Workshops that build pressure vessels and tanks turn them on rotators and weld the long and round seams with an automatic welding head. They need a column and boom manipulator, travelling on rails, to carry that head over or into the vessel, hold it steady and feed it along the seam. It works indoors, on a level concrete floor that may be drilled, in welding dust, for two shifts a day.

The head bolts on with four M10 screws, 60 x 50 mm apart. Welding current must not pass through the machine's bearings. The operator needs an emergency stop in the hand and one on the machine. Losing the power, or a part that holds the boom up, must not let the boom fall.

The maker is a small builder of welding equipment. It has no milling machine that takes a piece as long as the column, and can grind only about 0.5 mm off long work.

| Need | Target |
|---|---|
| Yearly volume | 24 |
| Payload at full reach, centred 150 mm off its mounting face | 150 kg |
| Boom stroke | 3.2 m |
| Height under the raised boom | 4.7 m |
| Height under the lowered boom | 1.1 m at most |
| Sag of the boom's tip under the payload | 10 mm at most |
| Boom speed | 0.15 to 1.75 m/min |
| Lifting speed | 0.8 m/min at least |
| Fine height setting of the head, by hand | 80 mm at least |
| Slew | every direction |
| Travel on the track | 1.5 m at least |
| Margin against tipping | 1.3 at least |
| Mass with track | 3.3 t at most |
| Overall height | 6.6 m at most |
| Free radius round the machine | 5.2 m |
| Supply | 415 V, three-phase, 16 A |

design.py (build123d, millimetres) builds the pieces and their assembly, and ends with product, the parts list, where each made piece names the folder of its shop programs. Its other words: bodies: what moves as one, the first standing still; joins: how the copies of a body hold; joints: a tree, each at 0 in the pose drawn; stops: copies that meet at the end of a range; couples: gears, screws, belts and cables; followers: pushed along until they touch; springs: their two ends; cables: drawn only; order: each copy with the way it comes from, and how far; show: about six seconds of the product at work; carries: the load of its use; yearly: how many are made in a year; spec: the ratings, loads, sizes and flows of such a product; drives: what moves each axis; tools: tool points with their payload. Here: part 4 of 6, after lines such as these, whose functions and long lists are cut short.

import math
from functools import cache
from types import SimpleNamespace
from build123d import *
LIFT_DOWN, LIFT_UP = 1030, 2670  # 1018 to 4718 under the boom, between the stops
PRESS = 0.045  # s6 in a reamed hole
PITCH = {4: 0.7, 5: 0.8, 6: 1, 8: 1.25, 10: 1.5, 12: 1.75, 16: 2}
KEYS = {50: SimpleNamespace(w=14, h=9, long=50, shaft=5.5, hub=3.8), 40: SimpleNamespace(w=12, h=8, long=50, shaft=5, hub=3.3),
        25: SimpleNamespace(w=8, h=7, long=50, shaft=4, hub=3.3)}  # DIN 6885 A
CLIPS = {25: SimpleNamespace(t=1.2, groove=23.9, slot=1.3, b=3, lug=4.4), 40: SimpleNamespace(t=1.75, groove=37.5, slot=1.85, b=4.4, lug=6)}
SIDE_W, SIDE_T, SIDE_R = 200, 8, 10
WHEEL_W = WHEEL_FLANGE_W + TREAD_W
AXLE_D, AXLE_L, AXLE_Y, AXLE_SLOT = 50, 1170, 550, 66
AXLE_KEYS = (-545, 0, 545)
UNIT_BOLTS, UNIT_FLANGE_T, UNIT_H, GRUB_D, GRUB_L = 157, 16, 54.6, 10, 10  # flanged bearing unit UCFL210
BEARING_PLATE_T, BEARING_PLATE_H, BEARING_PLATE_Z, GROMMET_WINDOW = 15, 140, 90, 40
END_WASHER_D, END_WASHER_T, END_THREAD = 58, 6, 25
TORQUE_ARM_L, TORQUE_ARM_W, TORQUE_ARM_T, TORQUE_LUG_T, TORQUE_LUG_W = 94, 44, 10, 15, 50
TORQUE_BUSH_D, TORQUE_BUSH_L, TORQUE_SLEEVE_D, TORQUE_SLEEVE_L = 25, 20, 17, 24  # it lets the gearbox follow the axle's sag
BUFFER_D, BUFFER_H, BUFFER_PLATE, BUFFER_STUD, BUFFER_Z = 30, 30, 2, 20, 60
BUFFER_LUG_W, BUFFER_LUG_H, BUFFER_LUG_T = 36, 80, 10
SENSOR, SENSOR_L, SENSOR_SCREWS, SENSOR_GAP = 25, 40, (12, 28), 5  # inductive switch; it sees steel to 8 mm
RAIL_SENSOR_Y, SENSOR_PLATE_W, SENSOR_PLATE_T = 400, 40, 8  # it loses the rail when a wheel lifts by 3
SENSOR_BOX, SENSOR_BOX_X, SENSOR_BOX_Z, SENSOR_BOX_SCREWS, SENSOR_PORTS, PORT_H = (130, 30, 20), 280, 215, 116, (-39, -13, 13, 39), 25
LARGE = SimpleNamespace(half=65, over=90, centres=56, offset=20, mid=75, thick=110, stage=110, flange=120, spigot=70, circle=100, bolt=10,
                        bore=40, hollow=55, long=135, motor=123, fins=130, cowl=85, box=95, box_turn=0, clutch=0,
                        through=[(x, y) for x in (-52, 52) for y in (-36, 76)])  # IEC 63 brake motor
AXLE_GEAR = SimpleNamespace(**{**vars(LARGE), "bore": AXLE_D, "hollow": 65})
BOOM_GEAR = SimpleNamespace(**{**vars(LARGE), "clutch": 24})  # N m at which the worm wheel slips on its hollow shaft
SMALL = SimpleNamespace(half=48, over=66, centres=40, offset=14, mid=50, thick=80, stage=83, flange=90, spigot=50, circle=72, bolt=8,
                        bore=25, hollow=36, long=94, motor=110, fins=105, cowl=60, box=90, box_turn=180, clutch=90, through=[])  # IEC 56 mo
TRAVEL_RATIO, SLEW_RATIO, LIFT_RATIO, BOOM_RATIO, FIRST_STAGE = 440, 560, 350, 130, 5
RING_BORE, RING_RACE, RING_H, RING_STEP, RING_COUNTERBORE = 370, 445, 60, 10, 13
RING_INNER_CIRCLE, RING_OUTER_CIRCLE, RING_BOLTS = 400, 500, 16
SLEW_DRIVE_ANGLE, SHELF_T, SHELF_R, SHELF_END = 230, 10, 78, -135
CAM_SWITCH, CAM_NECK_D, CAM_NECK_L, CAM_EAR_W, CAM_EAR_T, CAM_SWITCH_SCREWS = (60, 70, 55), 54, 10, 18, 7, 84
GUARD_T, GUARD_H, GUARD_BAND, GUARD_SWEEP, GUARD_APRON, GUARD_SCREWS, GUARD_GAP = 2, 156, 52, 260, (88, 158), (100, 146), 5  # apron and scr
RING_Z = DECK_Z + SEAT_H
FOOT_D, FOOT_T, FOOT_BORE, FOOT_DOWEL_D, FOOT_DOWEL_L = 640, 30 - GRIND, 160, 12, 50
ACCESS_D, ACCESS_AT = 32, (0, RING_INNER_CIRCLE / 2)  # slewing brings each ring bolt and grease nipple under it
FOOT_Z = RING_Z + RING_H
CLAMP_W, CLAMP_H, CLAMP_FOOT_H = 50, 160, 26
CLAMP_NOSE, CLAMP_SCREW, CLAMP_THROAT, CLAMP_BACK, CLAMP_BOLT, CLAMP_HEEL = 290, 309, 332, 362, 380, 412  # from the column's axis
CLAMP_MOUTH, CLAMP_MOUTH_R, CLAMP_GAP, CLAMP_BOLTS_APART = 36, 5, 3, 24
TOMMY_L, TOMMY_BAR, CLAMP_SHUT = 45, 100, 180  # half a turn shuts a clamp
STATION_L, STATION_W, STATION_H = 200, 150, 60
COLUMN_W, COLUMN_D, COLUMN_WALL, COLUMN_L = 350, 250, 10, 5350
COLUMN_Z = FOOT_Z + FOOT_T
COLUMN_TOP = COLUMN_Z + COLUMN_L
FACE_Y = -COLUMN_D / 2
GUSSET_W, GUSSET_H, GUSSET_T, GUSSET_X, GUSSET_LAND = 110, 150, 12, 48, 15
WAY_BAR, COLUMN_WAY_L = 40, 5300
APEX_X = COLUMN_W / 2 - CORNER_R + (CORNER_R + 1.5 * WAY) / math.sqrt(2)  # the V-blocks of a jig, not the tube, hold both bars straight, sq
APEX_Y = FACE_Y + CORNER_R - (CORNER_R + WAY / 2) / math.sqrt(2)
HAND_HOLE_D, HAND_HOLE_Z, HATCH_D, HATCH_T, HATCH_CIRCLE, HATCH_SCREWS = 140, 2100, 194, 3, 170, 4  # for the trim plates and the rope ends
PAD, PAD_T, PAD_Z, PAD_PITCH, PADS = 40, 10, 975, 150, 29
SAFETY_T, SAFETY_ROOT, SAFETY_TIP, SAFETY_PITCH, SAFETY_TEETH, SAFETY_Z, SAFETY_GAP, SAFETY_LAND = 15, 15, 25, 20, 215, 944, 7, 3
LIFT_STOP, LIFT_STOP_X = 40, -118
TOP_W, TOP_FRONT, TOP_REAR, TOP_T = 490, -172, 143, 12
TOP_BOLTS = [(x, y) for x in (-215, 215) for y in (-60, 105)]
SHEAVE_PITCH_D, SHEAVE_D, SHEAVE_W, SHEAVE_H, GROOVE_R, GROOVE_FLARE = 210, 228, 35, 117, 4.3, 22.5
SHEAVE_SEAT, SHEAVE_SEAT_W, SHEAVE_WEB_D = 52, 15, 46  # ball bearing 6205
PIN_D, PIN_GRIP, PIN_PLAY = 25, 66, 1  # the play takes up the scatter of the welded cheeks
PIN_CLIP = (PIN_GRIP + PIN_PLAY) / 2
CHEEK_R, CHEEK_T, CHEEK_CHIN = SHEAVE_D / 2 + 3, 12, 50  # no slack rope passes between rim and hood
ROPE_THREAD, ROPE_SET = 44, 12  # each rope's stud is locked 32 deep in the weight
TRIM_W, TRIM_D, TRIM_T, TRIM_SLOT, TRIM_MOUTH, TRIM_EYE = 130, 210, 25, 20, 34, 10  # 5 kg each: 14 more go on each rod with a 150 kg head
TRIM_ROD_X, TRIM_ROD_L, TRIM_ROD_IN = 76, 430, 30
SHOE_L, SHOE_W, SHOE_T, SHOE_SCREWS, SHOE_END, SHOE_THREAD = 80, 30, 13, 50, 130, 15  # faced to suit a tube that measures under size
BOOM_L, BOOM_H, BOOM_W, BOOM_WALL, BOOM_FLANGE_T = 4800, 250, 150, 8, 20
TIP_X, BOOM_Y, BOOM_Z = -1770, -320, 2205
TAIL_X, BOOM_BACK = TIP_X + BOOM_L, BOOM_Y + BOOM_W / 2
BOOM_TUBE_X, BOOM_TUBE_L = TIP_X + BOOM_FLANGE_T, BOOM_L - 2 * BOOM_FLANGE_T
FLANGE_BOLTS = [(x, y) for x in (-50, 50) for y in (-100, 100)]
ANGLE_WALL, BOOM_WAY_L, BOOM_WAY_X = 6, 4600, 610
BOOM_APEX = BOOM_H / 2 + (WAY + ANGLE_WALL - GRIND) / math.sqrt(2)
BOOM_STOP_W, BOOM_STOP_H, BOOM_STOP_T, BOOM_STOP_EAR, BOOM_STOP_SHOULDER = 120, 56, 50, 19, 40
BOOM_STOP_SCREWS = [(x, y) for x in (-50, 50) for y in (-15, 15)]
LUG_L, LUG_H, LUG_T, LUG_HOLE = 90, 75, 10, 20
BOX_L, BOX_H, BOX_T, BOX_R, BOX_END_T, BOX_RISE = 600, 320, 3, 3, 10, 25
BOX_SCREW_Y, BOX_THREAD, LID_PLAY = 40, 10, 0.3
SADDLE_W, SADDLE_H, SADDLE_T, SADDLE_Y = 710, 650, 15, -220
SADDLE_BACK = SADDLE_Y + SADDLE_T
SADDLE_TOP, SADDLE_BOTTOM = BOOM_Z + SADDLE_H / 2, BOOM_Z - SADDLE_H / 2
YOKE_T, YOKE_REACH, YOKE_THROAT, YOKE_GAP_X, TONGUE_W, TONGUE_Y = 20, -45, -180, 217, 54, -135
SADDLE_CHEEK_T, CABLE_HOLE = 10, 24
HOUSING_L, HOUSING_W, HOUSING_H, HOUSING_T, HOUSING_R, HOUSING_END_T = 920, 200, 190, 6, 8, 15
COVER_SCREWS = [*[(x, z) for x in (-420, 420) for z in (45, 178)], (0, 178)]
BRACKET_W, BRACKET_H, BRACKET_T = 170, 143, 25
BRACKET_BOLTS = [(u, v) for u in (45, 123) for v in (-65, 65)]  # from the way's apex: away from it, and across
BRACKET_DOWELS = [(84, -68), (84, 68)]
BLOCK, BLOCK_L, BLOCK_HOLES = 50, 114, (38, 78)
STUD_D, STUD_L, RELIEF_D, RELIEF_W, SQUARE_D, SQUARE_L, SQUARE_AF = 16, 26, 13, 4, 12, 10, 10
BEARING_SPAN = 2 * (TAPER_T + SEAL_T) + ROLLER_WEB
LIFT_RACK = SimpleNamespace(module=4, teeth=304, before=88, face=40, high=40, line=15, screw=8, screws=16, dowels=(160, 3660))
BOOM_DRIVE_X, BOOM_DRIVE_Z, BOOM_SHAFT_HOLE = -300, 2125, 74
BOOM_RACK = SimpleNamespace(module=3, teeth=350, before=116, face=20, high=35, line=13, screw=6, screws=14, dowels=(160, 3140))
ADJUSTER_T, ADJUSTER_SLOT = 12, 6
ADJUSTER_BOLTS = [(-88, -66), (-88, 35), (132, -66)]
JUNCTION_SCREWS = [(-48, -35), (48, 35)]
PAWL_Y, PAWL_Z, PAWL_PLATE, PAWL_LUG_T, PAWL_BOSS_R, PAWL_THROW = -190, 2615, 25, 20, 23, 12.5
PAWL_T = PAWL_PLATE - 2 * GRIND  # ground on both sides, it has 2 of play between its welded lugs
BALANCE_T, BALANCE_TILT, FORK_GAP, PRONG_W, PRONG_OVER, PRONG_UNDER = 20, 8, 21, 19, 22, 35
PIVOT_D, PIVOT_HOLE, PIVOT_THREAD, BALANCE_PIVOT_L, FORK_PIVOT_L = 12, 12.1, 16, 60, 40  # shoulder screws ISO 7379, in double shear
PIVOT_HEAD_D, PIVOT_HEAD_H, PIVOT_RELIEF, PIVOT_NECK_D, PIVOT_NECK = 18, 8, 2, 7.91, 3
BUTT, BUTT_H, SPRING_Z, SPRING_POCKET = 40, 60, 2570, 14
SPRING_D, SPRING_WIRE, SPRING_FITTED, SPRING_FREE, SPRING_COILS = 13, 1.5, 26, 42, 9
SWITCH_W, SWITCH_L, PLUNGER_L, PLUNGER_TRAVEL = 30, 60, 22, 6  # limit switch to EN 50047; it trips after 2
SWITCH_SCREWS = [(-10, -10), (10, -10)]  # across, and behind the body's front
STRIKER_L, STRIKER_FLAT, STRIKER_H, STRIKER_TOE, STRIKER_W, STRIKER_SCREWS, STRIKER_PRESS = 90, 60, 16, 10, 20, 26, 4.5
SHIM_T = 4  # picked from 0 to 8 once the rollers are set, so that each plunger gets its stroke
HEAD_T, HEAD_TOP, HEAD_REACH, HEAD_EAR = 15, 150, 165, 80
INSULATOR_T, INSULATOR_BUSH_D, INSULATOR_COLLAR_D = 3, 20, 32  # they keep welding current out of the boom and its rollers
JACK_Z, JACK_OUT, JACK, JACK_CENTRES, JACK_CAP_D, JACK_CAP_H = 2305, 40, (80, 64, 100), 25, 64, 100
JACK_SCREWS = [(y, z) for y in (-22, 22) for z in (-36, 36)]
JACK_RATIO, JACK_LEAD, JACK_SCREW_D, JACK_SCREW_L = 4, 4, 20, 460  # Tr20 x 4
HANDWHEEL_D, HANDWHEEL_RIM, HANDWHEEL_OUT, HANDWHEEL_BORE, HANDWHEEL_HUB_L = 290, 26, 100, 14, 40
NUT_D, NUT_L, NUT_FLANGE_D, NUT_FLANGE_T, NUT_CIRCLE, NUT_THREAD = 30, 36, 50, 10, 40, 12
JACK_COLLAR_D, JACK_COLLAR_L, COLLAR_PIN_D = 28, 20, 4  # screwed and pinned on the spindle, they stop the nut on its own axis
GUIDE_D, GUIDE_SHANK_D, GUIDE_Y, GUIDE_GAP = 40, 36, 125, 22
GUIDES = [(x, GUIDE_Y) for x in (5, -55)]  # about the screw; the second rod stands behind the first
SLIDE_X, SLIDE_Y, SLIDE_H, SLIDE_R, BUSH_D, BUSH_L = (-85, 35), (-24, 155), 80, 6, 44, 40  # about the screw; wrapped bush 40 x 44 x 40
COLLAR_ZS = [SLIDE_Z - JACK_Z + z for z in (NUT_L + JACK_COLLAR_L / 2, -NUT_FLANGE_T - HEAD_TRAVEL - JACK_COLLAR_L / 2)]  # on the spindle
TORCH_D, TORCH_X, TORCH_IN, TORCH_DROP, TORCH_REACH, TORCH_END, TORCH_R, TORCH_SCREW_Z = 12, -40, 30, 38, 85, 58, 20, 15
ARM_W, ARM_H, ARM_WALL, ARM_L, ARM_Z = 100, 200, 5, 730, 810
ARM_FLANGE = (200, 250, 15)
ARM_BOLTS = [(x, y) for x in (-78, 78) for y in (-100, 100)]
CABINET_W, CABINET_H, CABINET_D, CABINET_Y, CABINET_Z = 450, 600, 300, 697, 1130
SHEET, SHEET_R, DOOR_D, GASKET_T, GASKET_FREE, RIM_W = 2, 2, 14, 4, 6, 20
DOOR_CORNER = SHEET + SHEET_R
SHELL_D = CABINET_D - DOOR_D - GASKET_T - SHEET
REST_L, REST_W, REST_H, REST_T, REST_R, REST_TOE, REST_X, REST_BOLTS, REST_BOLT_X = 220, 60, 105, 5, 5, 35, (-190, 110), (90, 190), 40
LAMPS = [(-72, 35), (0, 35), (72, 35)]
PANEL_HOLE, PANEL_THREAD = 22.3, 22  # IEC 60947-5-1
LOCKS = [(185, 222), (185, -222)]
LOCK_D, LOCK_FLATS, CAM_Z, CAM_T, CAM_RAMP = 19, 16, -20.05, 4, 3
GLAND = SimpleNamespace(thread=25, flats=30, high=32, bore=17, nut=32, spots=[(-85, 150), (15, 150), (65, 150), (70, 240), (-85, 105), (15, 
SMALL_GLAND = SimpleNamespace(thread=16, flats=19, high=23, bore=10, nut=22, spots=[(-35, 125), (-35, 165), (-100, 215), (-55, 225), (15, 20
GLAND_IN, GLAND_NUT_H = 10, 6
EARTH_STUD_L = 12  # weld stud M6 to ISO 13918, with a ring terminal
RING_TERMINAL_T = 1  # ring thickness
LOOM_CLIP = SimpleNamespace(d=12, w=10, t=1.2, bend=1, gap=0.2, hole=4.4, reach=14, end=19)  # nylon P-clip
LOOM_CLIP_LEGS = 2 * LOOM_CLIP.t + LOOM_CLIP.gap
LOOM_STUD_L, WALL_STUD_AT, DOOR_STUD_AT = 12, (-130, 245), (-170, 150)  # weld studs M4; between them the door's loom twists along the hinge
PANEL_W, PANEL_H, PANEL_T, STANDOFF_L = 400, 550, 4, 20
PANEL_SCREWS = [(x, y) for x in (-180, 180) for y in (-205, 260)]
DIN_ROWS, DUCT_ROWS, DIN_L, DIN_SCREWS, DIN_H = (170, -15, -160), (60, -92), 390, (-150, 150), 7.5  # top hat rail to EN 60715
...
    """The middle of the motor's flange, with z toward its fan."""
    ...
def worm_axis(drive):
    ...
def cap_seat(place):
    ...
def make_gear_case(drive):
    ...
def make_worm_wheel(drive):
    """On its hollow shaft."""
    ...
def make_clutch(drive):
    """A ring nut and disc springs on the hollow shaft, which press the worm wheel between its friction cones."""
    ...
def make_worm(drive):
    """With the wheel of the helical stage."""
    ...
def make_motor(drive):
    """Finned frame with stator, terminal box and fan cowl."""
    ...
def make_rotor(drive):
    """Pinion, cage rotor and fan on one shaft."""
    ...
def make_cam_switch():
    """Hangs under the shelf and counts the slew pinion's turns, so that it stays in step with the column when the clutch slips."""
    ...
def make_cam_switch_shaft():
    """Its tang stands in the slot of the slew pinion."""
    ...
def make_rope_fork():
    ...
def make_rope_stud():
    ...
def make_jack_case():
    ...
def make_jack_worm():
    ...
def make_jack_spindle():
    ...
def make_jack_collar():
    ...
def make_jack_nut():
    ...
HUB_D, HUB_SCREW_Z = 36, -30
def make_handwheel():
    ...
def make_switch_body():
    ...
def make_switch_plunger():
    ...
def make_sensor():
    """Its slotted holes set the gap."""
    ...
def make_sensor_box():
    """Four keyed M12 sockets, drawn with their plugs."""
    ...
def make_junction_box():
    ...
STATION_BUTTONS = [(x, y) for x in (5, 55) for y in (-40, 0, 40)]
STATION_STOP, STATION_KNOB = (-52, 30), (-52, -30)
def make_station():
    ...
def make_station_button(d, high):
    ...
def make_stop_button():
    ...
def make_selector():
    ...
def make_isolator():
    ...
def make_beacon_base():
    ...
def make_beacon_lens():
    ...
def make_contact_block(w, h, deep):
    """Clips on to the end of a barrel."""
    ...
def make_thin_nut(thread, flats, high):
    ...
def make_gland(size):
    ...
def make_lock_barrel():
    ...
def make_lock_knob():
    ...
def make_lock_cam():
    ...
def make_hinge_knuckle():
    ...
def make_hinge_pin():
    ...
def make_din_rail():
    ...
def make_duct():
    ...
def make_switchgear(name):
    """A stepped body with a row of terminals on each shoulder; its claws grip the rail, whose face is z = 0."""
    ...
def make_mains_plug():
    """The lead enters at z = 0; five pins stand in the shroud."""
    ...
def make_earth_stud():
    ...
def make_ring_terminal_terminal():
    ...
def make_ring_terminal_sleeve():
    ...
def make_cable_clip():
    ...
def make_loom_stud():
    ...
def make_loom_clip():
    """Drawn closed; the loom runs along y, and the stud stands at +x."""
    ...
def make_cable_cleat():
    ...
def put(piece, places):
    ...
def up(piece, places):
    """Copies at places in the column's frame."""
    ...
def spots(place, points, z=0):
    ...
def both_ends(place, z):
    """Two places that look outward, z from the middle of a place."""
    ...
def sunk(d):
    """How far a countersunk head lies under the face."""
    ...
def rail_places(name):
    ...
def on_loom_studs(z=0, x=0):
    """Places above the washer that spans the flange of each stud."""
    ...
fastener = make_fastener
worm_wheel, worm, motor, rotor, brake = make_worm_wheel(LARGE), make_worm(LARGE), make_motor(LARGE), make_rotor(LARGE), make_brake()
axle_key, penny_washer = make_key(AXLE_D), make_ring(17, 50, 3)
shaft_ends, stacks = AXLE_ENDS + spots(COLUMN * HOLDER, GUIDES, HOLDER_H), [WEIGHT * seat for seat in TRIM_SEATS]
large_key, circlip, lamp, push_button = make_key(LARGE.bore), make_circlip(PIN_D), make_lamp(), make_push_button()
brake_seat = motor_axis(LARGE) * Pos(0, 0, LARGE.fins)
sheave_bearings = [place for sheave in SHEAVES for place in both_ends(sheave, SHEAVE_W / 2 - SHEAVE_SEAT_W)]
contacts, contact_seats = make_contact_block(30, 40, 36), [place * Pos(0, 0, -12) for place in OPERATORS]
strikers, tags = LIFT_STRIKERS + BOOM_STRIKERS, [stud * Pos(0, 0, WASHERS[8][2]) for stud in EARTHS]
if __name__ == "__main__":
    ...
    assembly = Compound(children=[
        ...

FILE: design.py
        TORQUE_EYE * Pos(0, 0, -TORQUE_SLEEVE_L / 2 - TORQUE_LUG_T) * make_torque_lug(),  # Torque lug-1
        *put(make_buffer_lug(), [buffer * Pos(0, 0, -BUFFER_LUG_T) for buffer in BUFFERS]),  # Buffer lug
        *put(make_buffer_plate(), BUFFERS),  # Buffer plate
        *put(make_buffer(), BUFFERS),  # Buffer
        *put(make_sensor_plate(), [end * RAIL_SENSOR * Pos(0, 0, -SENSOR_PLATE_T) for end in ENDS]),  # Sensor plate
        *put(make_sensor(), SENSORS),  # Proximity switch
        *put(fastener("Sensor screw"), [place for sensor in SENSORS for place in sensor_screws(sensor, SENSOR)]),  # Sensor screw
        *put(make_sensor_box(), [end * SENSOR_BOX_AT for end in ENDS]),  # Sensor box
        *put(fastener("Sensor box screw"), [place for end in ENDS for place in pair(end * SENSOR_BOX_AT * Pos(0, 0, SENSOR_BOX[2]), SENSOR_BOX_SCREWS)]),  # Sensor box screw
        *put(make_grommet(), GROMMETS),  # Grommet
        STAND_AT * make_station_stand(),  # Station stand-1
        TRAY * make_station_tray(),  # Station tray-1
        *put(make_axle(), AXLES),  # Axle
        *put(make_unit_housing(), UNITS),  # Unit housing
        *put(make_unit_insert(), UNITS),  # Unit insert
        *put(fastener("Grub screw"), [unit * seat for unit in UNITS for seat in GRUB_SEATS]),  # Grub screw
        *put(fastener("Unit bolt"), [place for unit in UNITS for place in pair(unit * Pos(0, 0, -SIDE_T - BEARING_PLATE_T) * FLIP, UNIT_BOLTS)]),  # Unit bolt
        *put(fastener("Unit nut"), [place for unit in UNITS for place in pair(unit * Pos(0, 0, UNIT_FLANGE_T), UNIT_BOLTS)]),  # Unit nut
        *put(make_wheel(), [end * Pos(0, 0, -WHEEL_W) for end in AXLE_ENDS]),  # Wheel
        *put(axle_key, [axle * Pos(0, 0, z) for axle in AXLES for z in AXLE_KEYS[::-2]]),  # Wheel key
        *put(make_end_washer(), shaft_ends),  # End washer
        *put(fastener("End screw"), [end * Pos(0, 0, END_WASHER_T) for end in shaft_ends]),  # End screw
        AXLES[1] * axle_key,  # Travel key-1
        TRAVEL_DRIVE * make_gear_case(AXLE_GEAR),  # Travel gear case-1
        TRAVEL_DRIVE * make_worm_wheel(AXLE_GEAR),  # Travel worm wheel-1
        TRAVEL_DRIVE * worm_axis(LARGE) * worm,  # Travel worm-1
        TRAVEL_DRIVE * motor_axis(LARGE) * motor,  # Travel motor-1
        TRAVEL_DRIVE * motor_axis(LARGE) * rotor,  # Travel rotor-1
        TRAVEL_DRIVE * brake_seat * brake,  # Travel brake-1
        TRAVEL_DRIVE * make_torque_arm(),  # Torque arm-1
        *put(fastener("Torque arm screw"), spots(TRAVEL_DRIVE, drive_bolts(LARGE), TORQUE_ARM_T)),  # Torque arm screw
        TORQUE_EYE * Pos(0, 0, -TORQUE_BUSH_L / 2) * make_ring(TORQUE_SLEEVE_D, TORQUE_BUSH_D + PRESS, TORQUE_BUSH_L),  # Torque bush-1
        TORQUE_EYE * Pos(0, 0, -TORQUE_SLEEVE_L / 2) * make_ring(PIVOT_HOLE, TORQUE_SLEEVE_D, TORQUE_SLEEVE_L),  # Torque sleeve-1
        TORQUE_EYE * Pos(0, 0, TORQUE_SLEEVE_L / 2) * fastener("Torque bolt"),  # Torque bolt-1

        SLEW_DRIVE * make_gear_case(SMALL),  # Slew gear case-1
        SLEW_DRIVE * make_worm_wheel(SMALL),  # Slew worm wheel-1
        SLEW_DRIVE * Pos(0, 0, 2 - SMALL.long) * make_clutch(SMALL),  # Slew clutch-1
        SLEW_DRIVE * worm_axis(SMALL) * make_worm(SMALL),  # Slew worm-1
        SLEW_DRIVE * motor_axis(SMALL) * make_motor(SMALL),  # Slew motor-1
        SLEW_DRIVE * motor_axis(SMALL) * make_rotor(SMALL),  # Slew rotor-1
        CAM_SWITCH_AT * make_cam_switch(),  # Slew cam switch-1
        CAM_SWITCH_AT * make_cam_switch_shaft(),  # Cam switch shaft-1
        *put(fastener("Cam switch screw"), pair(CAM_SWITCH_AT * Pos(0, 0, CAM_EAR_T), CAM_SWITCH_SCREWS)),  # Cam switch screw
        *put(fastener("Slew drive screw"), spots(SLEW_DRIVE, drive_bolts(SMALL), SHELF_T)),  # Slew drive screw
        SLEW_SHAFT * make_slew_pinion(),  # Slew pinion-1
        SLEW_SHAFT * Pos(0, 0, -SMALL.long / 2) * make_key(SMALL.bore),  # Slew key-1
        SLEW_DRIVE * circlip,  # Slew circlip-1
        GUARD * make_pinion_guard(),  # Pinion guard-1
        GUARD * Pos(0, 0, GUARD_H) * make_guard_lid(),  # Guard lid-1
        *put(fastener("Guard screw"), [GUARD * seat for seat in GUARD_SEATS]),  # Guard screw
        Pos(0, 0, RING_Z) * make_slewing_inner_ring(),  # Slewing inner ring-1
        *put(fastener("Ring bolt"), spots(Pos(0, 0, FOOT_Z), bolt_circle(RING_INNER_CIRCLE, RING_BOLTS), -RING_STEP - RING_COUNTERBORE)),  # Ring bolt
        *put(make_clamp_body(), [clamp * at((CLAMP_SCREW, CLAMP_W / 2, 0), -Y, X) for clamp in CLAMPS]),  # Clamp body
        *put(fastener("Clamp bolt"), [clamp * Pos(CLAMP_BOLT, side * CLAMP_BOLTS_APART / 2, CLAMP_FOOT_H) for clamp in CLAMPS for side in SIDES]),  # Clamp bolt
        *put(make_tommy_screw(), TOMMIES),  # Tommy screw
        STATION * make_station(),  # Control station-1
        *put(make_station_button(26, 9), spots(STATION, STATION_BUTTONS, STATION_H)),  # Station button
        STATION * Pos(*STATION_STOP, STATION_H) * make_station_button(38, 24),  # Station stop-1
        STATION * Pos(*STATION_KNOB, STATION_H) * make_station_button(24, 21),  # Station knob-1

        COLUMN * Pos(0, 0, RING_Z) * make_slewing_gear_ring(),  # Slewing gear ring-1
        *up(fastener("Foot dowel"), spots(Pos(), FOOT_DOWELS, FOOT_Z - FOOT_DOWEL_L / 2)),  # Foot dowel
        COLUMN * Pos(0, 0, FOOT_Z) * make_foot_flange(),  # Foot flange-1
        COLUMN * Pos(*ACCESS_AT, COLUMN_Z) * make_access_plug(),  # Access cap-1
        *up(fastener("Foot bolt"), spots(Pos(), bolt_circle(RING_OUTER_CIRCLE, RING_BOLTS), COLUMN_Z)),  # Foot bolt
        COLUMN * Pos(0, 0, COLUMN_Z) * make_column(),  # Column-1
        COLUMN * HATCH * make_hatch(),  # Hatch-1
        *up(fastener("Hatch screw"), spots(HATCH, bolt_circle(HATCH_CIRCLE, HATCH_SCREWS), HATCH_T)),  # Hatch screw
        *up(make_column_way(), [at((side * APEX_X, APEX_Y, COLUMN_TOP - COLUMN_WAY_L / 2), Z, (-side, side, 0)) for side in SIDES]),  # Column way
        *up(make_gusset(), [at((x * GUSSET_X - side * GUSSET_T / 2, side * COLUMN_D / 2, COLUMN_Z), side * X, side * Y) for side in SIDES for x in SIDES]),  # Gusset
        *up(make_rack_pad(), [Pos(0, FACE_Y - PAD_T / 2, PAD_Z + k * PAD_PITCH) for k in range(PADS)]),  # Rack pad
        COLUMN * at((-SAFETY_T / 2, FACE_Y - PAD_T, SAFETY_Z), X, Z) * make_safety_rack(),  # Safety rack-1
        *up(make_lift_stop(), [Pos(LIFT_STOP_X, FACE_Y - LIFT_STOP / 2, z) for z in (SADDLE_BOTTOM - LIFT_DOWN - LIFT_STOP, SADDLE_TOP + LIFT_UP)]),  # Lift stop
        COLUMN * Pos(0, 0, COLUMN_TOP) * make_top_flange(),  # Top flange-1
        COLUMN * LIFT_RACK_AT * make_lift_rack(),  # Lift rack-1
        *up(fastener("Lift rack screw"), spots(LIFT_RACK_AT, rack_screws(LIFT_RACK), LIFT_RACK.face - sunk(8))),  # Lift rack screw
        *up(fastener("Lift rack dowel"), spots(LIFT_RACK_AT, rack_dowels(LIFT_RACK), -COLUMN_WALL)),  # Lift rack dowel
        *up(make_striker_shim(), strikers),  # Striker shim
        *up(make_striker(), [striker * Pos(0, 0, SHIM_T) for striker in strikers]),  # Striker

        *up(fastener("Striker screw"), [place for striker in strikers for place in pair(striker * Pos(0, 0, SHIM_T + STRIKER_H - sunk(5)), STRIKER_SCREWS)]),  # Striker screw
        *up(make_cable_cleat(), CLEATS),  # Cable cleat
        *up(fastener("Cleat screw"), [place for cleat in CLEATS for place in pair(cleat * Pos(0, 0, CLEAT[2]), CLEAT_SCREWS)]),  # Cleat screw
        *up(make_cable_clip(), CLIPS_AT),  # Cable clip
        *up(fastener("Clip screw"), [clip * Pos(CLIP_REACH, 0, 2) for clip in CLIPS_AT]),  # Clip screw

        COLUMN * Pos(0, 0, COLUMN_TOP + TOP_T) * make_top_plate(),  # Top plate-1
        *up(fastener("Top bolt"), spots(Pos(), TOP_BOLTS, COLUMN_TOP + 2 * TOP_T)),  # Top bolt
        *up(make_lifting_eye(), [at((side * 40 - TOP_T / 2, 60, COLUMN_TOP + 2 * TOP_T), X, Y) for side in SIDES]),  # Lifting eye
        *up(make_sheave_cheek(), [sheave * Pos(0, 0, z) for sheave in SHEAVES for z in (-PIN_GRIP / 2, PIN_GRIP / 2 - CHEEK_T)]),  # Sheave cheek
        *up(make_sheave(), SHEAVES),  # Sheave
        *up(make_ring(33.7, SHEAVE_SEAT, SHEAVE_SEAT_W), sheave_bearings),  # Sheave bearing outer ring
        *up(make_ring(PIN_D, 33.6, SHEAVE_SEAT_W), sheave_bearings),  # Sheave bearing inner ring
        *up(make_sheave_spacer(), [place for sheave in SHEAVES for place in both_ends(sheave, SHEAVE_W / 2)]),  # Sheave spacer
        *up(make_pin(), PINS),  # Pin
        *up(circlip, [place for pin in PINS for place in both_ends(pin, PIN_CLIP)]),  # Pin circlip
        *up(make_hood(), SHEAVES),  # Hood
        *up(fastener("Hood screw"), [sheave * seat for sheave in SHEAVES for seat in hood_seats()]),  # Hood screw
        COLUMN * WEIGHT * make_counterweight(),  # Counterweight-1
        *up(make_weight_shoe(), [WEIGHT * seat for seat in SHOE_SEATS]),  # Weight shoe
        *up(fastener("Shoe screw"), [place for seat in SHOE_SEATS for place in pair(WEIGHT * seat * Pos(0, 0, SHOE_T - sunk(6)), SHOE_SCREWS)]),  # Shoe screw
        *up(make_rope_stud(), [WEIGHT * seat * Pos(0, 0, ROPE_SET) for seat in STUD_SEATS]),  # Rope stud
        *up(fastener("Stud nut"), [WEIGHT * seat for seat in STUD_SEATS]),  # Stud nut
        *up(fastener("Trim rod"), [stack * Pos(0, 0, TRIM_ROD_L - TRIM_ROD_IN) for stack in stacks]),  # Trim rod
        *up(make_trim_plate(), stacks),  # Trim plate
        *up(penny_washer, [stack * Pos(0, 0, TRIM_T) for stack in stacks]),  # Trim washer
        *up(fastener("Trim nut"), [stack * Pos(0, 0, TRIM_T + 3) for stack in stacks]),  # Trim nut

        COLUMN * at((0, SADDLE_BACK, BOOM_Z), -Y, X) * make_saddle_plate(),  # Saddle plate-1
        COLUMN * SHROUD * make_lift_guard(),  # Lift guard-1
        COLUMN * at((BOOM_DRIVE_X, SADDLE_Y, BOOM_DRIVE_Z), -Y, X) * make_boom_guard(),  # Boom guard-1
        *up(make_yoke(), [Pos(0, 0, z) for z in (SADDLE_BOTTOM, SADDLE_TOP - YOKE_T)]),  # Yoke
        COLUMN * at((SADDLE_W / 2 - SADDLE_CHEEK_T, SADDLE_BACK, BOOM_Z), X, Y) * make_saddle_cheek(),  # Saddle cheek-1
        COLUMN * Pos(0, BOOM_Y, SADDLE_BOTTOM) * make_lower_housing(),  # Lower housing-1
        COLUMN * Pos(0, BOOM_Y, SADDLE_TOP) * Rot(0, 180, 0) * make_upper_housing(),  # Upper housing-1
        *up(make_saddle_end(), SADDLE_ENDS),  # Saddle end
        COLUMN * COVER * make_housing_cover(),  # Housing cover-1
        *up(fastener("Cover screw"), [place * FLIP for place in spots(COVER, COVER_SCREWS)]),  # Cover screw
        *up(make_bracket_plate(), BRACKETS),  # Bracket plate
        *up(make_roller_block(), [bracket * BLOCK_AT for bracket in BRACKETS]),  # Roller block
        *up(fastener("Bracket bolt"), [place for bracket in BRACKETS for place in spots(bracket, BRACKET_BOLTS, BRACKET_T)]),  # Bracket bolt
        *up(fastener("Bracket dowel"), [place for bracket in BRACKETS for place in spots(bracket, BRACKET_DOWELS, -HOUSING_END_T)]),  # Bracket dowel
        *up(make_eccentric_shaft(), SHAFTS),  # Eccentric shaft
        *up(make_roller(), ROLLERS),  # Roller
        *up(make_taper_cup(), TAPERS),  # Taper bearing outer ring
        *up(make_taper_cone(), TAPERS),  # Taper bearing inner ring
        *up(make_sealing_ring(), TAPERS),  # Sealing ring
        *up(penny_washer, [roller * Pos(0, 0, BEARING_SPAN / 2) for roller in ROLLERS]),  # Shield washer
        *up(fastener("Preload nut"), [roller * Pos(0, 0, BEARING_SPAN / 2 + 3) for roller in ROLLERS]),  # Preload nut
        *up(fastener("Lock washer"), [shaft * FLIP * Pos(0, 0, BLOCK) for shaft in SHAFTS]),  # Lock washer
        *up(fastener("Lock nut"), [shaft * FLIP * Pos(0, 0, BLOCK + WASHERS[16][2] + k * STUD_D / 2) for shaft in SHAFTS for k in (0, 1)]),  # Lock nut

        COLUMN * LIFT_DRIVE * make_gear_case(LARGE),  # Lift gear case-1
        COLUMN * LIFT_DRIVE * worm_wheel,  # Lift worm wheel-1
        COLUMN * LIFT_DRIVE * worm_axis(LARGE) * worm,  # Lift worm-1
        COLUMN * LIFT_DRIVE * motor_axis(LARGE) * motor,  # Lift motor-1
        COLUMN * LIFT_DRIVE * motor_axis(LARGE) * rotor,  # Lift rotor-1
        COLUMN * LIFT_DRIVE * brake_seat * brake,  # Lift brake-1
        *up(fastener("Lift drive screw"), [place * FLIP for place in spots(LIFT_DRIVE, LARGE.through, -LARGE.mid - LARGE.thick / 2)]),  # Lift drive screw
        COLUMN * LIFT_DRIVE * make_pilot_ring(),  # Pilot ring-1
        COLUMN * LIFT_DRIVE * make_lift_pinion(),  # Lift pinion-1
        COLUMN * BOOM_DRIVE * make_gear_case(BOOM_GEAR),  # Boom gear case-1
        COLUMN * BOOM_DRIVE * worm_wheel,  # Boom worm wheel-1
        COLUMN * BOOM_DRIVE * Pos(0, 0, 2 - BOOM_GEAR.long) * make_clutch(BOOM_GEAR),  # Boom clutch-1
        COLUMN * BOOM_DRIVE * worm_axis(LARGE) * worm,  # Boom worm-1
        COLUMN * BOOM_DRIVE * motor_axis(LARGE) * motor,  # Boom motor-1
        COLUMN * BOOM_DRIVE * motor_axis(LARGE) * rotor,  # Boom rotor-1
        COLUMN * BOOM_DRIVE * brake_seat * brake,  # Boom brake-1
        COLUMN * BOOM_DRIVE * make_adjuster_plate(),  # Adjuster plate-1
        *up(fastener("Boom drive screw"), spots(BOOM_DRIVE, drive_bolts(LARGE), ADJUSTER_T - sunk(10))),  # Boom drive screw
        *up(fastener("Adjuster washer"), [place * FLIP for place in spots(BOOM_DRIVE, ADJUSTER_BOLTS)]),  # Adjuster washer
        *up(fastener("Adjuster bolt"), [place * FLIP for place in spots(BOOM_DRIVE, ADJUSTER_BOLTS, -WASHERS[10][2])]),  # Adjuster bolt
        COLUMN * BOOM_DRIVE * make_boom_pinion(),  # Boom pinion-1
        COLUMN * LIFT_DRIVE * Pos(0, 0, -LARGE.long / 2) * large_key,  # Drive key-1
        COLUMN * BOOM_DRIVE * Pos(0, 0, -LARGE.long / 2) * large_key,  # Drive key-2
        *up(make_circlip(LARGE.bore), [drive * FLIP * Pos(0, 0, LARGE.long) for drive in (LIFT_DRIVE, BOOM_DRIVE)]),  # Drive circlip
        *up(make_shaft_cap(), map(cap_seat, (LIFT_DRIVE, BOOM_DRIVE))),  # Shaft cap

        *up(make_pawl_lug(), [PAWL * Pos(0, 0, z) for z in (-PIN_GRIP / 2, PIN_GRIP / 2 - PAWL_LUG_T)]),  # Pawl lug
        COLUMN * Pos(0, SADDLE_Y - BUTT / 2, SADDLE_TOP) * make_pawl_butt(),  # Pawl butt-1
        COLUMN * at((0, SADDLE_Y - SPRING_FITTED, SPRING_Z), Y) * make_pawl_spring(),  # Pawl spring-1
        COLUMN * PAWL * Pos(0, 0, -PAWL_T / 2) * make_pawl(),  # Pawl-1
        COLUMN * BALANCE * Pos(0, 0, -BALANCE_T / 2) * make_balance_beam(),  # Balance beam-1
        *up(make_balance_post(), POSTS),  # Balance post
        *up(make_rope_fork(), FORKS),  # Rope fork
        COLUMN * PIVOTS[0] * FLIP * make_shoulder_screw(BALANCE_PIVOT_L),  # Balance pivot-1
        *up(make_shoulder_screw(FORK_PIVOT_L), [pivot * FLIP for pivot in PIVOTS[1:]]),  # Fork pivot
        *up(fastener("Pivot washer"), PIVOTS),  # Pivot washer
        *up(fastener("Pivot nut"), [pivot * Pos(0, 0, WASHERS[10][2]) for pivot in PIVOTS]),  # Pivot nut
        *up(make_switch_body(), SWITCHES),  # Limit switch
        *up(make_switch_plunger(), SWITCHES),  # Limit plunger
        *up(fastener("Switch screw"), [place for switch in SWITCHES for place in spots(switch, SWITCH_SCREWS, SWITCH_W / 2)]),  # Switch screw
        COLUMN * JUNCTION_AT * make_junction_box(),  # Junction box-1
        *up(fastener("Junction screw"), spots(JUNCTION_AT, JUNCTION_SCREWS, 6)),  # Junction screw

        COLUMN * BOOM_TUBE * make_boom(),  # Boom-1
        *up(make_boom_way(), [at((BOOM_WAY_X, BOOM_Y, BOOM_Z + side * BOOM_APEX), X, (0, -side, -side)) for side in SIDES]),  # Boom way
        *up(make_boom_flange(), [BOOM_TUBE * Pos(0, 0, z) for z in (-BOOM_FLANGE_T, BOOM_TUBE_L)]),  # Boom flange
        COLUMN * at((TAIL_X - BOOM_FLANGE_T, BOOM_Y + LUG_T / 2, BOOM_Z + BOOM_H / 2), -Y, X) * make_boom_lug(),  # Boom lug-1
        COLUMN * BOOM_RACK_AT * make_boom_rack(),  # Boom rack-1
        *up(fastener("Boom rack screw"), spots(BOOM_RACK_AT, rack_screws(BOOM_RACK), BOOM_RACK.face - sunk(6))),  # Boom rack screw
        *up(fastener("Boom rack dowel"), spots(BOOM_RACK_AT, rack_dowels(BOOM_RACK), -BOOM_WALL)),  # Boom rack dowel
        *up(make_boom_stop(), [stop * at((0, BOOM_STOP_T / 2, 0), -Y, X) for stop in BOOM_STOPS]),  # Boom stop
        *up(fastener("Boom stop screw"), [place for stop in BOOM_STOPS for place in spots(stop, BOOM_STOP_SCREWS, BOOM_STOP_EAR)]),  # Boom stop screw
        COLUMN * TAIL * make_box_base(),  # Box base-1
        *up(make_box_half(), [at((TAIL_X, BOOM_Y + side * BOOM_W / 2, BOOM_Z + BOX_RISE), -side * Y, X) for side in SIDES]),  # Box half
        *up(fastener("Flange bolt"), spots(TAIL, FLANGE_BOLTS, BOX_END_T)),  # Flange bolt
        COLUMN * LID * make_box_lid(),  # Box lid-1
        *up(fastener("Lid screw"), [LID * seat * Pos(0, 0, LID_PLAY + BOX_T) for seat in LID_SEATS]),  # Lid screw

        COLUMN * HEAD * make_head_plate(),  # Head plate-1
        COLUMN * HEAD * Pos(0, 0, HEAD_T) * make_head_insulator(),  # Head insulator-1
        *up(make_insulating_bush(), spots(HEAD * FLIP, FLANGE_BOLTS)),  # Insulating bush
        *up(fastener("Head washer"), spots(HEAD * FLIP, FLANGE_BOLTS, INSULATOR_T)),  # Head washer
        *up(fastener("Head bolt"), spots(HEAD * FLIP, FLANGE_BOLTS, INSULATOR_T + WASHERS[16][2])),  # Head bolt
        COLUMN * HOLDER * make_guide_holder(),  # Guide holder-1
        *up(make_guide_rod(), spots(HOLDER, GUIDES)),  # Guide rod
        COLUMN * JACK_AT * make_jack_case(),  # Jack case-1
        COLUMN * JACK_WORM * make_jack_worm(),  # Jack worm-1
        COLUMN * JACK_AT * make_jack_spindle(),  # Jack spindle-1
        *up(make_jack_collar(), [JACK_AT * Pos(0, 0, z) for z in COLLAR_ZS]),  # Jack collar
        *up(fastener("Collar pin"), [JACK_AT * at((-JACK_COLLAR_D / 2, 0, z), X) for z in COLLAR_ZS]),  # Collar pin
        *up(fastener("Jack screw"), [JACK_AT * at((-JACK[0] / 2, y, z), -X) for y, z in JACK_SCREWS]),  # Jack screw
        COLUMN * JACK_WORM * Pos(0, 0, HANDWHEEL_OUT) * make_handwheel(),  # Handwheel-1
        COLUMN * JACK_WORM * at((HANDWHEEL_BORE / 2 + 9, 0, HANDWHEEL_OUT + HUB_SCREW_Z), X) * fastener("Set screw"),  # Set screw-1
        COLUMN * SLIDE * make_slide_block(),  # Slide block-1
        *up(make_ring(GUIDE_D, BUSH_D, BUSH_L), spots(SLIDE, GUIDES) + spots(SLIDE, GUIDES, SLIDE_H - BUSH_L)),  # Guide bush
        COLUMN * SLIDE * make_jack_nut(),  # Jack nut-1
        *up(fastener("Nut screw"), pair(SLIDE * FLIP * Pos(0, 0, NUT_FLANGE_T), NUT_CIRCLE)),  # Nut screw
        COLUMN * SLIDE * Pos(TORCH_X, 0, 0) * make_torch_arm(),  # Torch arm-1
        COLUMN * SLIDE * at((TORCH_X, -TORCH_D / 2 - 10, TORCH_SCREW_Z), -Y) * fastener("Set screw"),  # Set screw-2

        COLUMN * ARM * make_arm_flange(),  # Arm flange-1
        COLUMN * ARM * Pos(0, 0, ARM_FLANGE[2]) * make_arm(),  # Arm-1
        COLUMN * ARM * Pos(0, 0, ARM_FLANGE[2] + ARM_L) * make_arm_cap(),  # Arm cap-1
        *up(fastener("Arm bolt"), spots(ARM, ARM_BOLTS, ARM_FLANGE[2])),  # Arm bolt
        *up(make_cabinet_rest(), [FLOOR * Pos(x, 0, 0) for x in REST_X]),  # Cabinet rest
        COLUMN * CABINET * Rot(0, 0, -90) * make_cabinet_shell(),  # Cabinet shell-1
        COLUMN * FLOOR * Pos(0, 0, -SHEET) * make_cabinet_floor(),  # Cabinet floor-1
        COLUMN * FLOOR * Pos(0, 0, -CABINET_H) * make_cabinet_roof(),  # Cabinet roof-1
        COLUMN * CABINET * Pos(0, 0, SHELL_D) * make_cabinet_rim(),  # Cabinet rim-1
        COLUMN * CABINET * Pos(0, 0, SHELL_D + SHEET) * make_door_gasket(),  # Door gasket-1
        *up(fastener("Cabinet bolt"), spots(FLOOR, CABINET_BOLTS, REST_T)),  # Cabinet bolt
        *up(fastener("Cabinet nut"), [place * FLIP for place in spots(FLOOR, CABINET_BOLTS, -SHEET)]),  # Cabinet nut
        *up(make_gland(GLAND), spots(FLOOR, GLAND.spots)),  # Gland
        *up(make_thin_nut(GLAND.thread, GLAND.nut, GLAND_NUT_H), spots(FLOOR, GLAND.spots, -SHEET - GLAND_NUT_H)),  # Gland nut
        *up(make_gland(SMALL_GLAND), spots(FLOOR, SMALL_GLAND.spots)),  # Small gland
        *up(make_thin_nut(SMALL_GLAND.thread, SMALL_GLAND.nut, GLAND_NUT_H), spots(FLOOR, SMALL_GLAND.spots, -SHEET - GLAND_NUT_H)),  # Small gland nut
        *put(make_earth_stud(), EARTHS),  # Earth stud
        *put(fastener("Earth washer"), EARTHS),  # Earth washer
        *put(make_ring_terminal_terminal(), tags),  # Ring terminal
        *put(make_ring_terminal_sleeve(), tags),  # Terminal sleeve
        *put(fastener("Earth nut"), [tag * Pos(0, 0, RING_TERMINAL_T) for tag in tags]),  # Earth nut
        COLUMN * BEACON * make_beacon_base(),  # Beacon base-1
        COLUMN * BEACON * Pos(0, 0, 30) * make_beacon_lens(),  # Beacon lens-1
        COLUMN * ISOLATOR * make_isolator(),  # Isolator-1
        COLUMN * ISOLATOR * Pos(0, 0, -12) * make_contact_block(46, 46, 50),  # Isolator block-1
        *up(make_thin_nut(6, 10, STANDOFF_L), spots(CABINET, PANEL_SCREWS, SHEET)),  # Standoff
        *up(fastener("Panel screw"), [place * FLIP for place in spots(CABINET, PANEL_SCREWS)] + spots(PANEL, PANEL_SCREWS)),  # Panel screw
        COLUMN * PANEL * Pos(0, 0, -PANEL_T) * make_mounting_panel(),  # Mounting panel-1
        *up(make_din_rail(), [PANEL * Pos(0, y) for y in DIN_ROWS]),  # DIN rail
        *up(make_duct(), [PANEL * Pos(0, y) for y in DUCT_ROWS]),  # Wiring duct
        *up(fastener("Rail screw"), [PANEL * Pos(x, y, 1) for y in DIN_ROWS + DUCT_ROWS for x in DIN_SCREWS]),  # Rail screw
        *up(make_switchgear("Inverter"), rail_places("Inverter")),  # Inverter
        *up(make_switchgear("Main contactor"), rail_places("Main contactor")),  # Main contactor
        *up(make_switchgear("Transformer"), rail_places("Transformer")),  # Transformer
        *up(make_switchgear("Relay"), rail_places("Relay")),  # Relay
        *up(make_switchgear("Control breaker"), rail_places("Control breaker")),  # Control breaker
        *up(make_switchgear("Primary breaker"), rail_places("Primary breaker")),  # Primary breaker
        *up(make_switchgear("Phase relay"), rail_places("Phase relay")),  # Phase relay
        *up(make_switchgear("Safety relay"), rail_places("Safety relay")),  # Safety relay
        *up(make_switchgear("Fuse holder"), rail_places("Fuse holder")),  # Fuse holder
        *up(make_switchgear("Terminal row"), rail_places("Terminal row")),  # Terminal row
        *up(make_switchgear("Earth bar"), rail_places("Earth bar")),  # Earth bar
        *up(make_hinge_pin(), HINGES),  # Hinge pin
        *up(make_hinge_knuckle(), [place * turn for turn in (FLIP, Rot()) for place in HINGES]),  # Hinge knuckle
        COLUMN * DOOR * FLIP * make_door(),  # Door-1
        *up(make_door_corner(), [DOOR * Pos(x * (CABINET_W - DOOR_CORNER) / 2, y * (CABINET_H - DOOR_CORNER) / 2, -DOOR_D) for x in SIDES for y in SIDES]),  # Door corner
        COLUMN * DOOR * Pos(*LAMPS[0]) * lamp,  # Power lamp-1
        COLUMN * DOOR * Pos(*LAMPS[1]) * lamp,  # Fault lamp-1
        COLUMN * DOOR * Pos(*LAMPS[2]) * lamp,  # Run lamp-1
        COLUMN * OPERATORS[0] * make_ring(PANEL_HOLE, 60, 1),  # Stop collar-1
        COLUMN * OPERATORS[0] * Pos(0, 0, 1) * make_stop_button(),  # Emergency stop-1
        COLUMN * OPERATORS[1] * make_selector(),  # Selector-1
        *up(push_button, OPERATORS[2:]),  # Push button
        COLUMN * contact_seats[0] * contacts,  # Stop contacts-1
        COLUMN * contact_seats[1] * contacts,  # Selector contacts-1
        *up(contacts, contact_seats[2:]),  # Button contacts
        *up(make_thin_nut(PANEL_THREAD, 27, 5), [place * FLIP * Pos(0, 0, SHEET) for place in (*OPERATORS, *spots(DOOR, LAMPS), BEACON, ISOLATOR)]),  # Panel nut
        *up(make_lock_barrel(), spots(DOOR, LOCKS)),  # Lock barrel
        *up(make_lock_knob(), spots(DOOR, LOCKS)),  # Lock knob
        *up(make_lock_cam(), spots(DOOR, LOCKS)),  # Lock cam
        *up(fastener("Cam screw"), [place * FLIP for place in spots(DOOR, LOCKS, CAM_Z - CAM_T)]),  # Cam screw
        *up(make_thin_nut(LOCK_D, 22, 3), [place * FLIP for place in spots(DOOR, LOCKS, -SHEET)]),  # Barrel nut
        *up(make_loom_stud(), LOOM_STUDS),  # Loom stud
        *up(fastener("Stud washer"), LOOM_STUDS),  # Stud washer

        *up(make_loom_clip(), on_loom_studs(x=-LOOM_CLIP.reach)),  # Loom clip
        *up(fastener("Loom washer"), on_loom_studs(LOOM_CLIP_LEGS)),  # Loom washer
        *up(fastener("Loom nut"), on_loom_studs(LOOM_CLIP_LEGS + WASHERS[4][2])),  # Loom nut
        PLUG * make_mains_plug(),  # Mains plug-1
    ])


# ================================================================ product
GREEN, GREY, BLACK = "#3c5546 paint", "#b9bab1 paint", "#26262b paint"
S235, S355, C45, ALLOY, DC01 = "mild steel S235", "structural steel S355", "steel C45", "alloy steel 42CrMo4", "steel DC01"
MADE = [
    (S235, GREEN, ["Side member", "Beam cap", "Slew shelf", "Torque arm", "Torque lug", "Station stand", "Station tray", "Upper housing", "Lower housing", "Box half",
                   "Box base", "Box lid", "Arm", "Arm flange", "Arm cap", "Cabinet rest", "Hood", "Saddle cheek", "Adjuster plate", "Pinion guard", "Guard lid",
                   "Housing cover", "Lift guard", "Boom guard", "Buffer lug", "Sensor plate", "Hatch"]),
    (S355, GREEN, ["End beam", "Cross beam", "Deck", "Ring seat", "Clamp body", "Foot flange", "Column", "Gusset", "Rack pad", "Safety rack", "Lift stop", "Top flange",
                   "Top plate", "Lifting eye", "Sheave cheek", "Saddle plate", "Yoke", "Saddle end", "Bracket plate", "Roller block", "Pawl lug", "Pawl butt", "Boom",
                   "Boom way", "Boom flange", "Boom lug", "Boom stop", "Head plate", "Guide holder", "Balance beam", "Balance post"]),
    (S355, "steel", ["Column way"]),
    (S355, BLACK, ["Rail", "Rail stop"]),
    (S235, "zinc steel", ["End washer", "Striker", "Striker shim", "Sheave spacer"]),
    (S355, "zinc steel", ["Torch arm"]),
    (C45, "bright steel", ["Wheel", "Axle", "Sheave", "Guide rod", "Pilot ring"]),
    (C45, "steel", ["Lift rack", "Boom rack"]),
    (ALLOY, "bright steel", ["Eccentric shaft", "Slew pinion", "Lift pinion", "Boom pinion", "Pin"]),
    (ALLOY, "blackened steel", ["Pawl"]),
    ("bearing steel 100Cr6", "ground steel", ["Roller"]),
    ("spring steel", "blackened steel", ["Pawl spring"]),
    (S235, "dark grey paint", ["Counterweight", "Trim plate"]),
    ("phenolic laminate", "brown plastic", ["Head insulator"]),
    ("acetal (POM)", "white plastic", ["Weight shoe"]),
    ("aluminium 6061-T6", "aluminium", ["Slide block"]),
    (DC01, GREY, ["Cabinet shell", "Cabinet floor", "Cabinet roof", "Cabinet rim", "Door"]),
    (S235, GREY, ["Door corner"]),
    ("galvanised steel DX51D", "zinc steel", ["Mounting panel"]),
    ("foam", "black rubber", ["Door gasket"]),
    (S235, GREEN, ["Bearing plate"]),
    (S235, BLACK, ["Sleeper"]),
]


def world(place, point=(0, 0, 0)):
    return list((place * Pos(*point)).position)


def way(place, direction=Z):
    """A direction of a place, in the product's frame."""
    return list((place * Pos(direction)).position - place.position)


def col(direction):
    return way(COLUMN, Vector(direction))


def each(name, *numbers):
    """Copies of a piece: the first so many, or from one number to another."""
    first, last = numbers if len(numbers) == 2 else (1, numbers[0])
    return [f"{name}-{k}" for k in range(first, last + 1)]


def batch(name, number, size):
    """The copies of a piece that belong to the first, second ... of several like units."""
    return each(name, (number - 1) * size + 1, number * size)


def bought(name, material, finish, grams, *threads):
    return {"bought": name, "material": material, "finish": finish, "grams": grams, **({"threads": list(threads)} if threads else {})}


def thread(male, d, pitch, start, end):
    return {"male": male, "d": d, "pitch": pitch, "from": start, "to": end}


def barrel(behind):
    return thread(True, PANEL_THREAD, 1.5, (0, 0, 0), (0, 0, -behind))


def hinge(name, on, place, **more):
    return {"name": name, "type": "hinge", "on": on, "moves": name, "at": world(place), "axis": way(place), **more}


def slide(name, on, moves, place, direction, limits, **more):
    return {"name": name, "type": "slide", "on": on, "moves": moves, "at": world(place), "axis": way(place, direction), "range": limits, **more}


def joined(how, base, *others):
    return [[other, base, how] for other in others]


def step(copies, direction=None, travel=100):
    copies = [copies] if isinstance(copies, str) else copies
    return {"put": copies} if direction is None else {"put": copies, "from": list(direction), "travel": travel}


def route(copies, *moves):
    """A step of several straight moves, from the place outward."""
    return {**step(copies), "path": [list(move) for move in moves]}


def built(name, direction, travel, *steps):
    """A group that is built aside, and the step that puts it in."""
    return [{"group": name, "steps": list(steps)}, step(f"@{name}", direction, travel)]


def couple(follows, drive, ratio, *between, **kind):
    return {"follows": follows, "drive": drive, "between": list(between), **({"ratio": ratio} if ratio else {}), **kind}


# Gearmotors: size, ratio, the body that carries it, the body that it turns, and its place.
GEARMOTORS = {"Travel": (AXLE_GEAR, TRAVEL_RATIO, "trolley", "rear axle", TRAVEL_DRIVE), "Slew": (SMALL, SLEW_RATIO, "trolley", "slew pinion", SLEW_DRIVE),
              "Lift": (LARGE, LIFT_RATIO, "saddle", "lift pinion", COLUMN * LIFT_DRIVE), "Boom": (BOOM_GEAR, BOOM_RATIO, "saddle", "boom pinion", COLUMN * BOOM_DRIVE)}


def gearmotor_pieces(axis):
    drive, ratio = GEARMOTORS[axis][:2]
    large = drive is not SMALL
    name = (f"helical-worm gearbox {ratio}:1, hollow shaft {drive.bore}, " + (f"slip clutch set to {drive.clutch} N m, " if drive.clutch else "") + "with motor "
            + ("IEC 63, 415 V 120 W 1370 rpm, spring brake 4 N m" if large else "IEC 56, 415 V 90 W 1340 rpm"))
    share = 1 if large else 0.42
    holes = [thread(False, drive.bolt, PITCH[drive.bolt], (x, y, 0), (x, y, -1.8 * drive.bolt)) for x, y in drive_bolts(drive)]
    return {f"{axis} gear case": bought(name, "aluminium", "#2f4a78 paint", 5200 * share, *holes),
            f"{axis} worm wheel": bought(name, "bronze on steel", "bronze", 2100 * share),
            f"{axis} worm": bought(name, "hardened steel", "ground steel", 750 * share),
            f"{axis} motor": bought(name, "aluminium", "aluminium", 3000 if large else 1850),
            f"{axis} rotor": bought(name, "steel", "bright steel", 1200 if large else 800),
            **({f"{axis} clutch": bought(name, "steel", "blackened steel", 160 * share)} if drive.clutch else {}),
            **({f"{axis} brake": bought(name, "steel", "blackened steel", 1100)} if large else {})}


def gearmotor(axis):
    return [f"{piece}-1" for piece in gearmotor_pieces(axis)]


def gearmotor_frame(axis):
    return [copy for copy in gearmotor(axis) if not any(part in copy for part in ("worm", "rotor", "clutch"))]


UNIT = "two-bolt flange bearing UCFL210, bore 50, with elbow grease nipple"
TAPER = "taper roller bearing 30204, 20 x 47 x 15.25"
RING = "crossed roller slewing bearing 370 x 570 x 60, sealed, two grease nipples, two dowel holes, outer gear module 5, 112 teeth"
SCREW_JACK = "screw jack 5 kN, worm gearbox 4:1 with turning lead screw Tr20x4, flanged nut and two pinned stop collars, self-locking"
LIMIT = "limit switch EN 50047, roller plunger, 1 NC + 1 NO, 24 V 3 A, IP66"
CAM_SWITCH_NAME = "geared cam limit switch 10:1, flanged, shaft 12 with tang, two cams, 2 NC, 24 V 3 A, IP65"
CONTROL = "pendant control station 24 V, six buttons, speed potentiometer, emergency stop 2 NC, IP65, on 8 m leads"
HINGE, LOCK = "weld-on hinge 12 x 60 with drive-in pin", "quarter-turn cam lock 19 x 20, wing knob, cam 35"
BEACON_NAME, ISOLATOR_NAME = "LED beacon 24 V 2 W, red, 22 mm stem", "main isolator switch 415 V 20 A, 3-pole, 22 mm fixing"
STOP_NAME, SELECTOR_NAME, BUTTON_NAME = (f"{kind}, 22 mm, with clip-on contacts, 24 V 10 A" for kind in (
    "emergency stop switch, 2 NC", "selector switch, three positions", "flush push button switch, 1 NO"))
KEY_NAMES = {d: f"feather key DIN 6885, {key.w} x {key.h} x {key.long}" for d, key in KEYS.items()}
TAG_NAME, PENNY_NAME = "crimp ring terminal M6, yellow, 4-6 mm2", "large or penny washer ISO7093 M16, 50 x 3, zinc steel"
BUFFER_NAME, TORQUE_BUSH_NAME = "rubber buffer 30 x 30, stud M8 x 20", "bonded rubber bush 12 x 25 x 20/24"
CIRCLIPS = {d: {**bought(f"shaft circlip DIN 471 {d} x {clip.t}, groove {clip.groove} x {clip.slot}", "spring steel", "blackened spring steel", grams), "flexible": True}
            for (d, clip), grams in zip(CLIPS.items(), (1.8, 6))}

pieces = {
    **{name: {"folder": name.lower().replace(" ", "_"), "material": material, "finish": finish} for material, finish, names in MADE for name in names},
    **{name: {"bought": f"{standard} {d}x{long}" if standard == "ISO2338" else f"{standard} M{d}" + (f"x{long}" if long else "")} for name, (standard, d, long) in FASTENERS.items()},
    **{name: piece for axis in GEARMOTORS for name, piece in gearmotor_pieces(axis).items()},
    "Unit housing": bought(UNIT, "cast iron", "green paint", 1850),
    "Unit insert": bought(UNIT, "bearing steel 100Cr6", "bright steel", 350, *[thread(False, GRUB_D, PITCH[GRUB_D], world(seat, (0, 0, -4)), world(seat, (0, 0, -GRUB_L))) for seat in GRUB_SEATS]),
    **{f"{use} key": bought(KEY_NAMES[d], C45, "bright steel", grams) for use, d, grams in (("Wheel", AXLE_D, 47), ("Travel", AXLE_D, 47), ("Drive", LARGE.bore, 36), ("Slew", SMALL.bore, 21))},
    "Torque bush": bought(TORQUE_BUSH_NAME, "rubber", "black rubber", 8),
    "Torque sleeve": bought(TORQUE_BUSH_NAME, "steel", "zinc steel", 21),
    "Buffer plate": bought(BUFFER_NAME, "zinc steel", "zinc steel", 18, thread(True, 8, PITCH[8], (0, 0, 0), (0, 0, -BUFFER_STUD))),
    "Buffer": bought(BUFFER_NAME, "rubber", "black rubber", 23),
    "Grommet": bought("rubber grommet, bore 14, for a 20 mm hole in 8 mm plate", "rubber", "black rubber", 3),
    "Access cap": bought("push-in rubber cap for a 32 mm hole", "rubber", "black rubber", 7),
    "Shaft cap": bought("push-on rubber cap for a 90 mm collar", "rubber", "black rubber", 40),
    "Proximity switch": bought("inductive proximity switch 25 x 25 x 40, range 8 mm, 24 V DC 200 mA, NO + NC, IP67, lead with M12 plug", "PBT-GF30", "black plastic", 55),
    "Sensor box": bought("passive junction box 130 x 30 x 20, four M12 sockets, 24 V 2 A, IP67", "PBT-GF30", "black plastic", 130),
    "Slew circlip": CIRCLIPS[SMALL.bore], "Pin circlip": CIRCLIPS[PIN_D], "Drive circlip": CIRCLIPS[LARGE.bore],
    "Slew cam switch": bought(CAM_SWITCH_NAME, "aluminium", "#2f4a78 paint", 400),
    "Cam switch shaft": bought(CAM_SWITCH_NAME, "steel", "bright steel", 42),
    "Slewing inner ring": bought(RING, "bearing steel", "blackened steel", 19000),
    "Slewing gear ring": bought(RING, "bearing steel", "blackened steel", 33000,
                                *[thread(False, 16, 2, (x, y, RING_H), (x, y, RING_H - 32)) for x, y in bolt_circle(RING_OUTER_CIRCLE, RING_BOLTS)]),
    "Tommy screw": bought("tommy screw DIN 6304 M12", "steel", "blackened steel", 150, thread(True, 12, PITCH[12], (0, 0, 0), (0, 0, -TOMMY_L))),
    "Control station": bought(CONTROL, "ABS", "#cfcab4 plastic", 900),
    "Station button": bought(CONTROL, "PC", "black plastic", 6),
    "Station stop": bought(CONTROL, "PC", "red plastic", 25),
    "Station knob": bought(CONTROL, "ABS", "black plastic", 10),
    "Cable clip": bought("steel cable clip for 16 mm cable, M5", "zinc steel", "zinc steel", 8.5),
    "Cable cleat": bought("cable clamp block for three 11 mm cables, M5", "pa6", "black plastic", 17),
    "Sheave bearing outer ring": {"bought": "BEARING 6205"},
    "Sheave bearing inner ring": {"bought": "BEARING 6205"},
    "Rope stud": bought("swaged stud terminal M16 for 8 mm wire rope, 40 kN", "steel", "zinc steel", 180, thread(True, 16, 2, (0, 0, 0), (0, 0, -ROPE_THREAD))),
    "Rope fork": bought("swaged fork terminal, jaw 21, bore 12, for 8 mm wire rope, 40 kN", "steel", "zinc steel", 340),
    **{name: bought(f"shoulder screw 12 x {long}, M10, ISO 7379, 12.9", "alloy steel 12.9", "blackened steel", grams, thread(True, 10, PITCH[10], (0, 0, -PIVOT_NECK), (0, 0, -PIVOT_THREAD)))
       for name, long, grams in (("Balance pivot", BALANCE_PIVOT_L, 75.7), ("Fork pivot", FORK_PIVOT_L, 57.9))},
    "Taper bearing outer ring": bought(TAPER, "bearing steel 100Cr6", "ground steel", 40),
    "Taper bearing inner ring": bought(TAPER, "bearing steel 100Cr6", "ground steel", 80),
    "Sealing ring": bought("Nilos ring 30204 AV", "zinc steel", "zinc steel", 4),
    **{name: bought(PENNY_NAME, "mild steel", "zinc steel", 41) for name in ("Shield washer", "Trim washer")},
    "Insulating bush": bought("flanged insulating bush for an M16 bolt, glass epoxy G10", "FR4", "brown plastic", 6),
    "Limit switch": bought(LIMIT, "zinc", "grey paint", 130),
    "Limit plunger": bought(LIMIT, "steel", "bright steel", 25),
    "Junction box": bought("junction box 116 x 90 x 55, IP66, with EMC glands, a screen between motor and control terminals, earth terminal and 24 terminals 500 V 6 A", "aluminium", "grey paint", 550),
    "Jack case": bought(SCREW_JACK, "aluminium", "black paint", 1900),
    "Jack worm": bought(SCREW_JACK, "hardened steel", "bright steel", 150),
    "Jack spindle": bought(SCREW_JACK, "steel", "blackened steel", 1300,
                           *[thread(True, JACK_SCREW_D, JACK_LEAD, (0, 0, z + JACK_COLLAR_L), (0, 0, z - JACK_COLLAR_L)) for z in COLLAR_ZS]),
    "Jack collar": bought(SCREW_JACK, "steel", "blackened steel", 46, thread(False, JACK_SCREW_D, JACK_LEAD, (0, 0, -JACK_COLLAR_L / 2), (0, 0, JACK_COLLAR_L / 2))),
    "Jack nut": bought(SCREW_JACK, "bronze", "bronze", 260),
    "Handwheel": bought("three-spoke handwheel 290, bore 14, set screw M8", "aluminium", "black paint", 1450,
                        thread(False, 8, PITCH[8], (HUB_D / 2, 0, HUB_SCREW_Z), (HANDWHEEL_BORE / 2, 0, HUB_SCREW_Z))),
    "Guide bush": bought("wrapped bush 40 x 44 x 40, PTFE lined", "steel-backed bronze", "bronze", 80),
    **{name: bought(f"nylon cable gland M{size.thread} with strain relief", "pa6", "black plastic", grams, thread(True, size.thread, 1.5, (0, 0, 0), (0, 0, -GLAND_IN)))
       for name, size, grams in (("Gland", GLAND, 18), ("Small gland", SMALL_GLAND, 7))},
    **{name: bought(f"locknut M{size.thread} x 1.5, nylon", "pa6", "black plastic", grams, thread(False, size.thread, 1.5, (0, 0, 0), (0, 0, GLAND_NUT_H)))
       for name, size, grams in (("Gland nut", GLAND, 3), ("Small gland nut", SMALL_GLAND, 1.5))},
    "Earth stud": bought("weld stud M6 x 12, ISO 13918 PT, steel 4.8, copper plated", S235, "copper plated steel", 2.3, thread(True, 6, 1, (0, 0, 2), (0, 0, EARTH_STUD_L))),
    "Loom stud": bought("weld stud M4 x 12, ISO 13918 PT, steel 4.8, copper plated", S235, "copper plated steel", 1.04, thread(True, 4, PITCH[4], (0, 0, 2), (0, 0, LOOM_STUD_L))),
    "Loom clip": {**bought("nylon P-clip 12 mm, 10 wide, M4, black", "pa6", "black plastic", 0.95), "flexible": True},
    "Ring terminal": bought(TAG_NAME, "copper, tinned", "tin", 1.87),
    "Terminal sleeve": bought(TAG_NAME, "pvc", "yellow plastic", 0.19),
    "Beacon base": bought(BEACON_NAME, "PC", "grey plastic", 50, barrel(24)),
    "Beacon lens": bought(BEACON_NAME, "PC", "red plastic", 25),
    "Isolator": bought(ISOLATOR_NAME, "pa6", "red plastic", 30, barrel(12)),
    "Isolator block": bought(ISOLATOR_NAME, "pa6", "black plastic", 110),
    "Standoff": bought("brass hexagon spacer 20 long, tapped M6 through", "brass", "brass", 10,
                       thread(False, 6, 1, (0, 0, 0), (0, 0, STANDOFF_L / 2)), thread(False, 6, 1, (0, 0, STANDOFF_L), (0, 0, STANDOFF_L / 2))),
    "DIN rail": bought("top hat rail EN 60715 35 x 7.5, 390 long", "steel", "zinc steel", 140),
    "Wiring duct": bought("slotted wiring duct 30 x 50, 390 long", "PVC", "grey plastic", 75),
    "Inverter": bought("vector frequency inverter 415 V, for 0.2 kW, 1.2 A, with torque limit and brake relay, DIN rail clip", "PC-ABS V0", "black plastic", 1000),
    "Safety relay": bought("safety relay 24 V DC, two channels, monitored reset, three contacts 6 A, DIN rail clip", "PC V0", "yellow plastic", 260),
    "Main contactor": bought("contactor 415 V 9 A, coil 24 V DC, mirror contact, DIN rail clip", "PA6-GF30 V0", "white plastic", 320),
    "Transformer": bought("control transformer with rectifier, 415 V to 24 V DC, 100 VA, DIN rail clip", "steel", "black paint", 2000),
    "Relay": bought("relay 24 V DC, four changeover contacts 6 A, on socket, DIN rail clip", "PC V0", "black plastic", 90),
    "Control breaker": bought("miniature circuit breaker 4 A, DIN rail clip", "PA6-GF30 V0", "light grey plastic", 110),
    "Primary breaker": bought("miniature circuit breaker, 2-pole, 415 V 1 A, curve D, DIN rail clip", "PA6-GF30 V0", "light grey plastic", 220),
    "Phase relay": bought("phase sequence relay 415 V, DIN rail clip", "PC V0", "light grey plastic", 100),
    "Fuse holder": bought("fuse holder, 3-pole, with fuses 10 A 500 V, DIN rail clip", "PA6-GF30 V0", "dark grey plastic", 190),
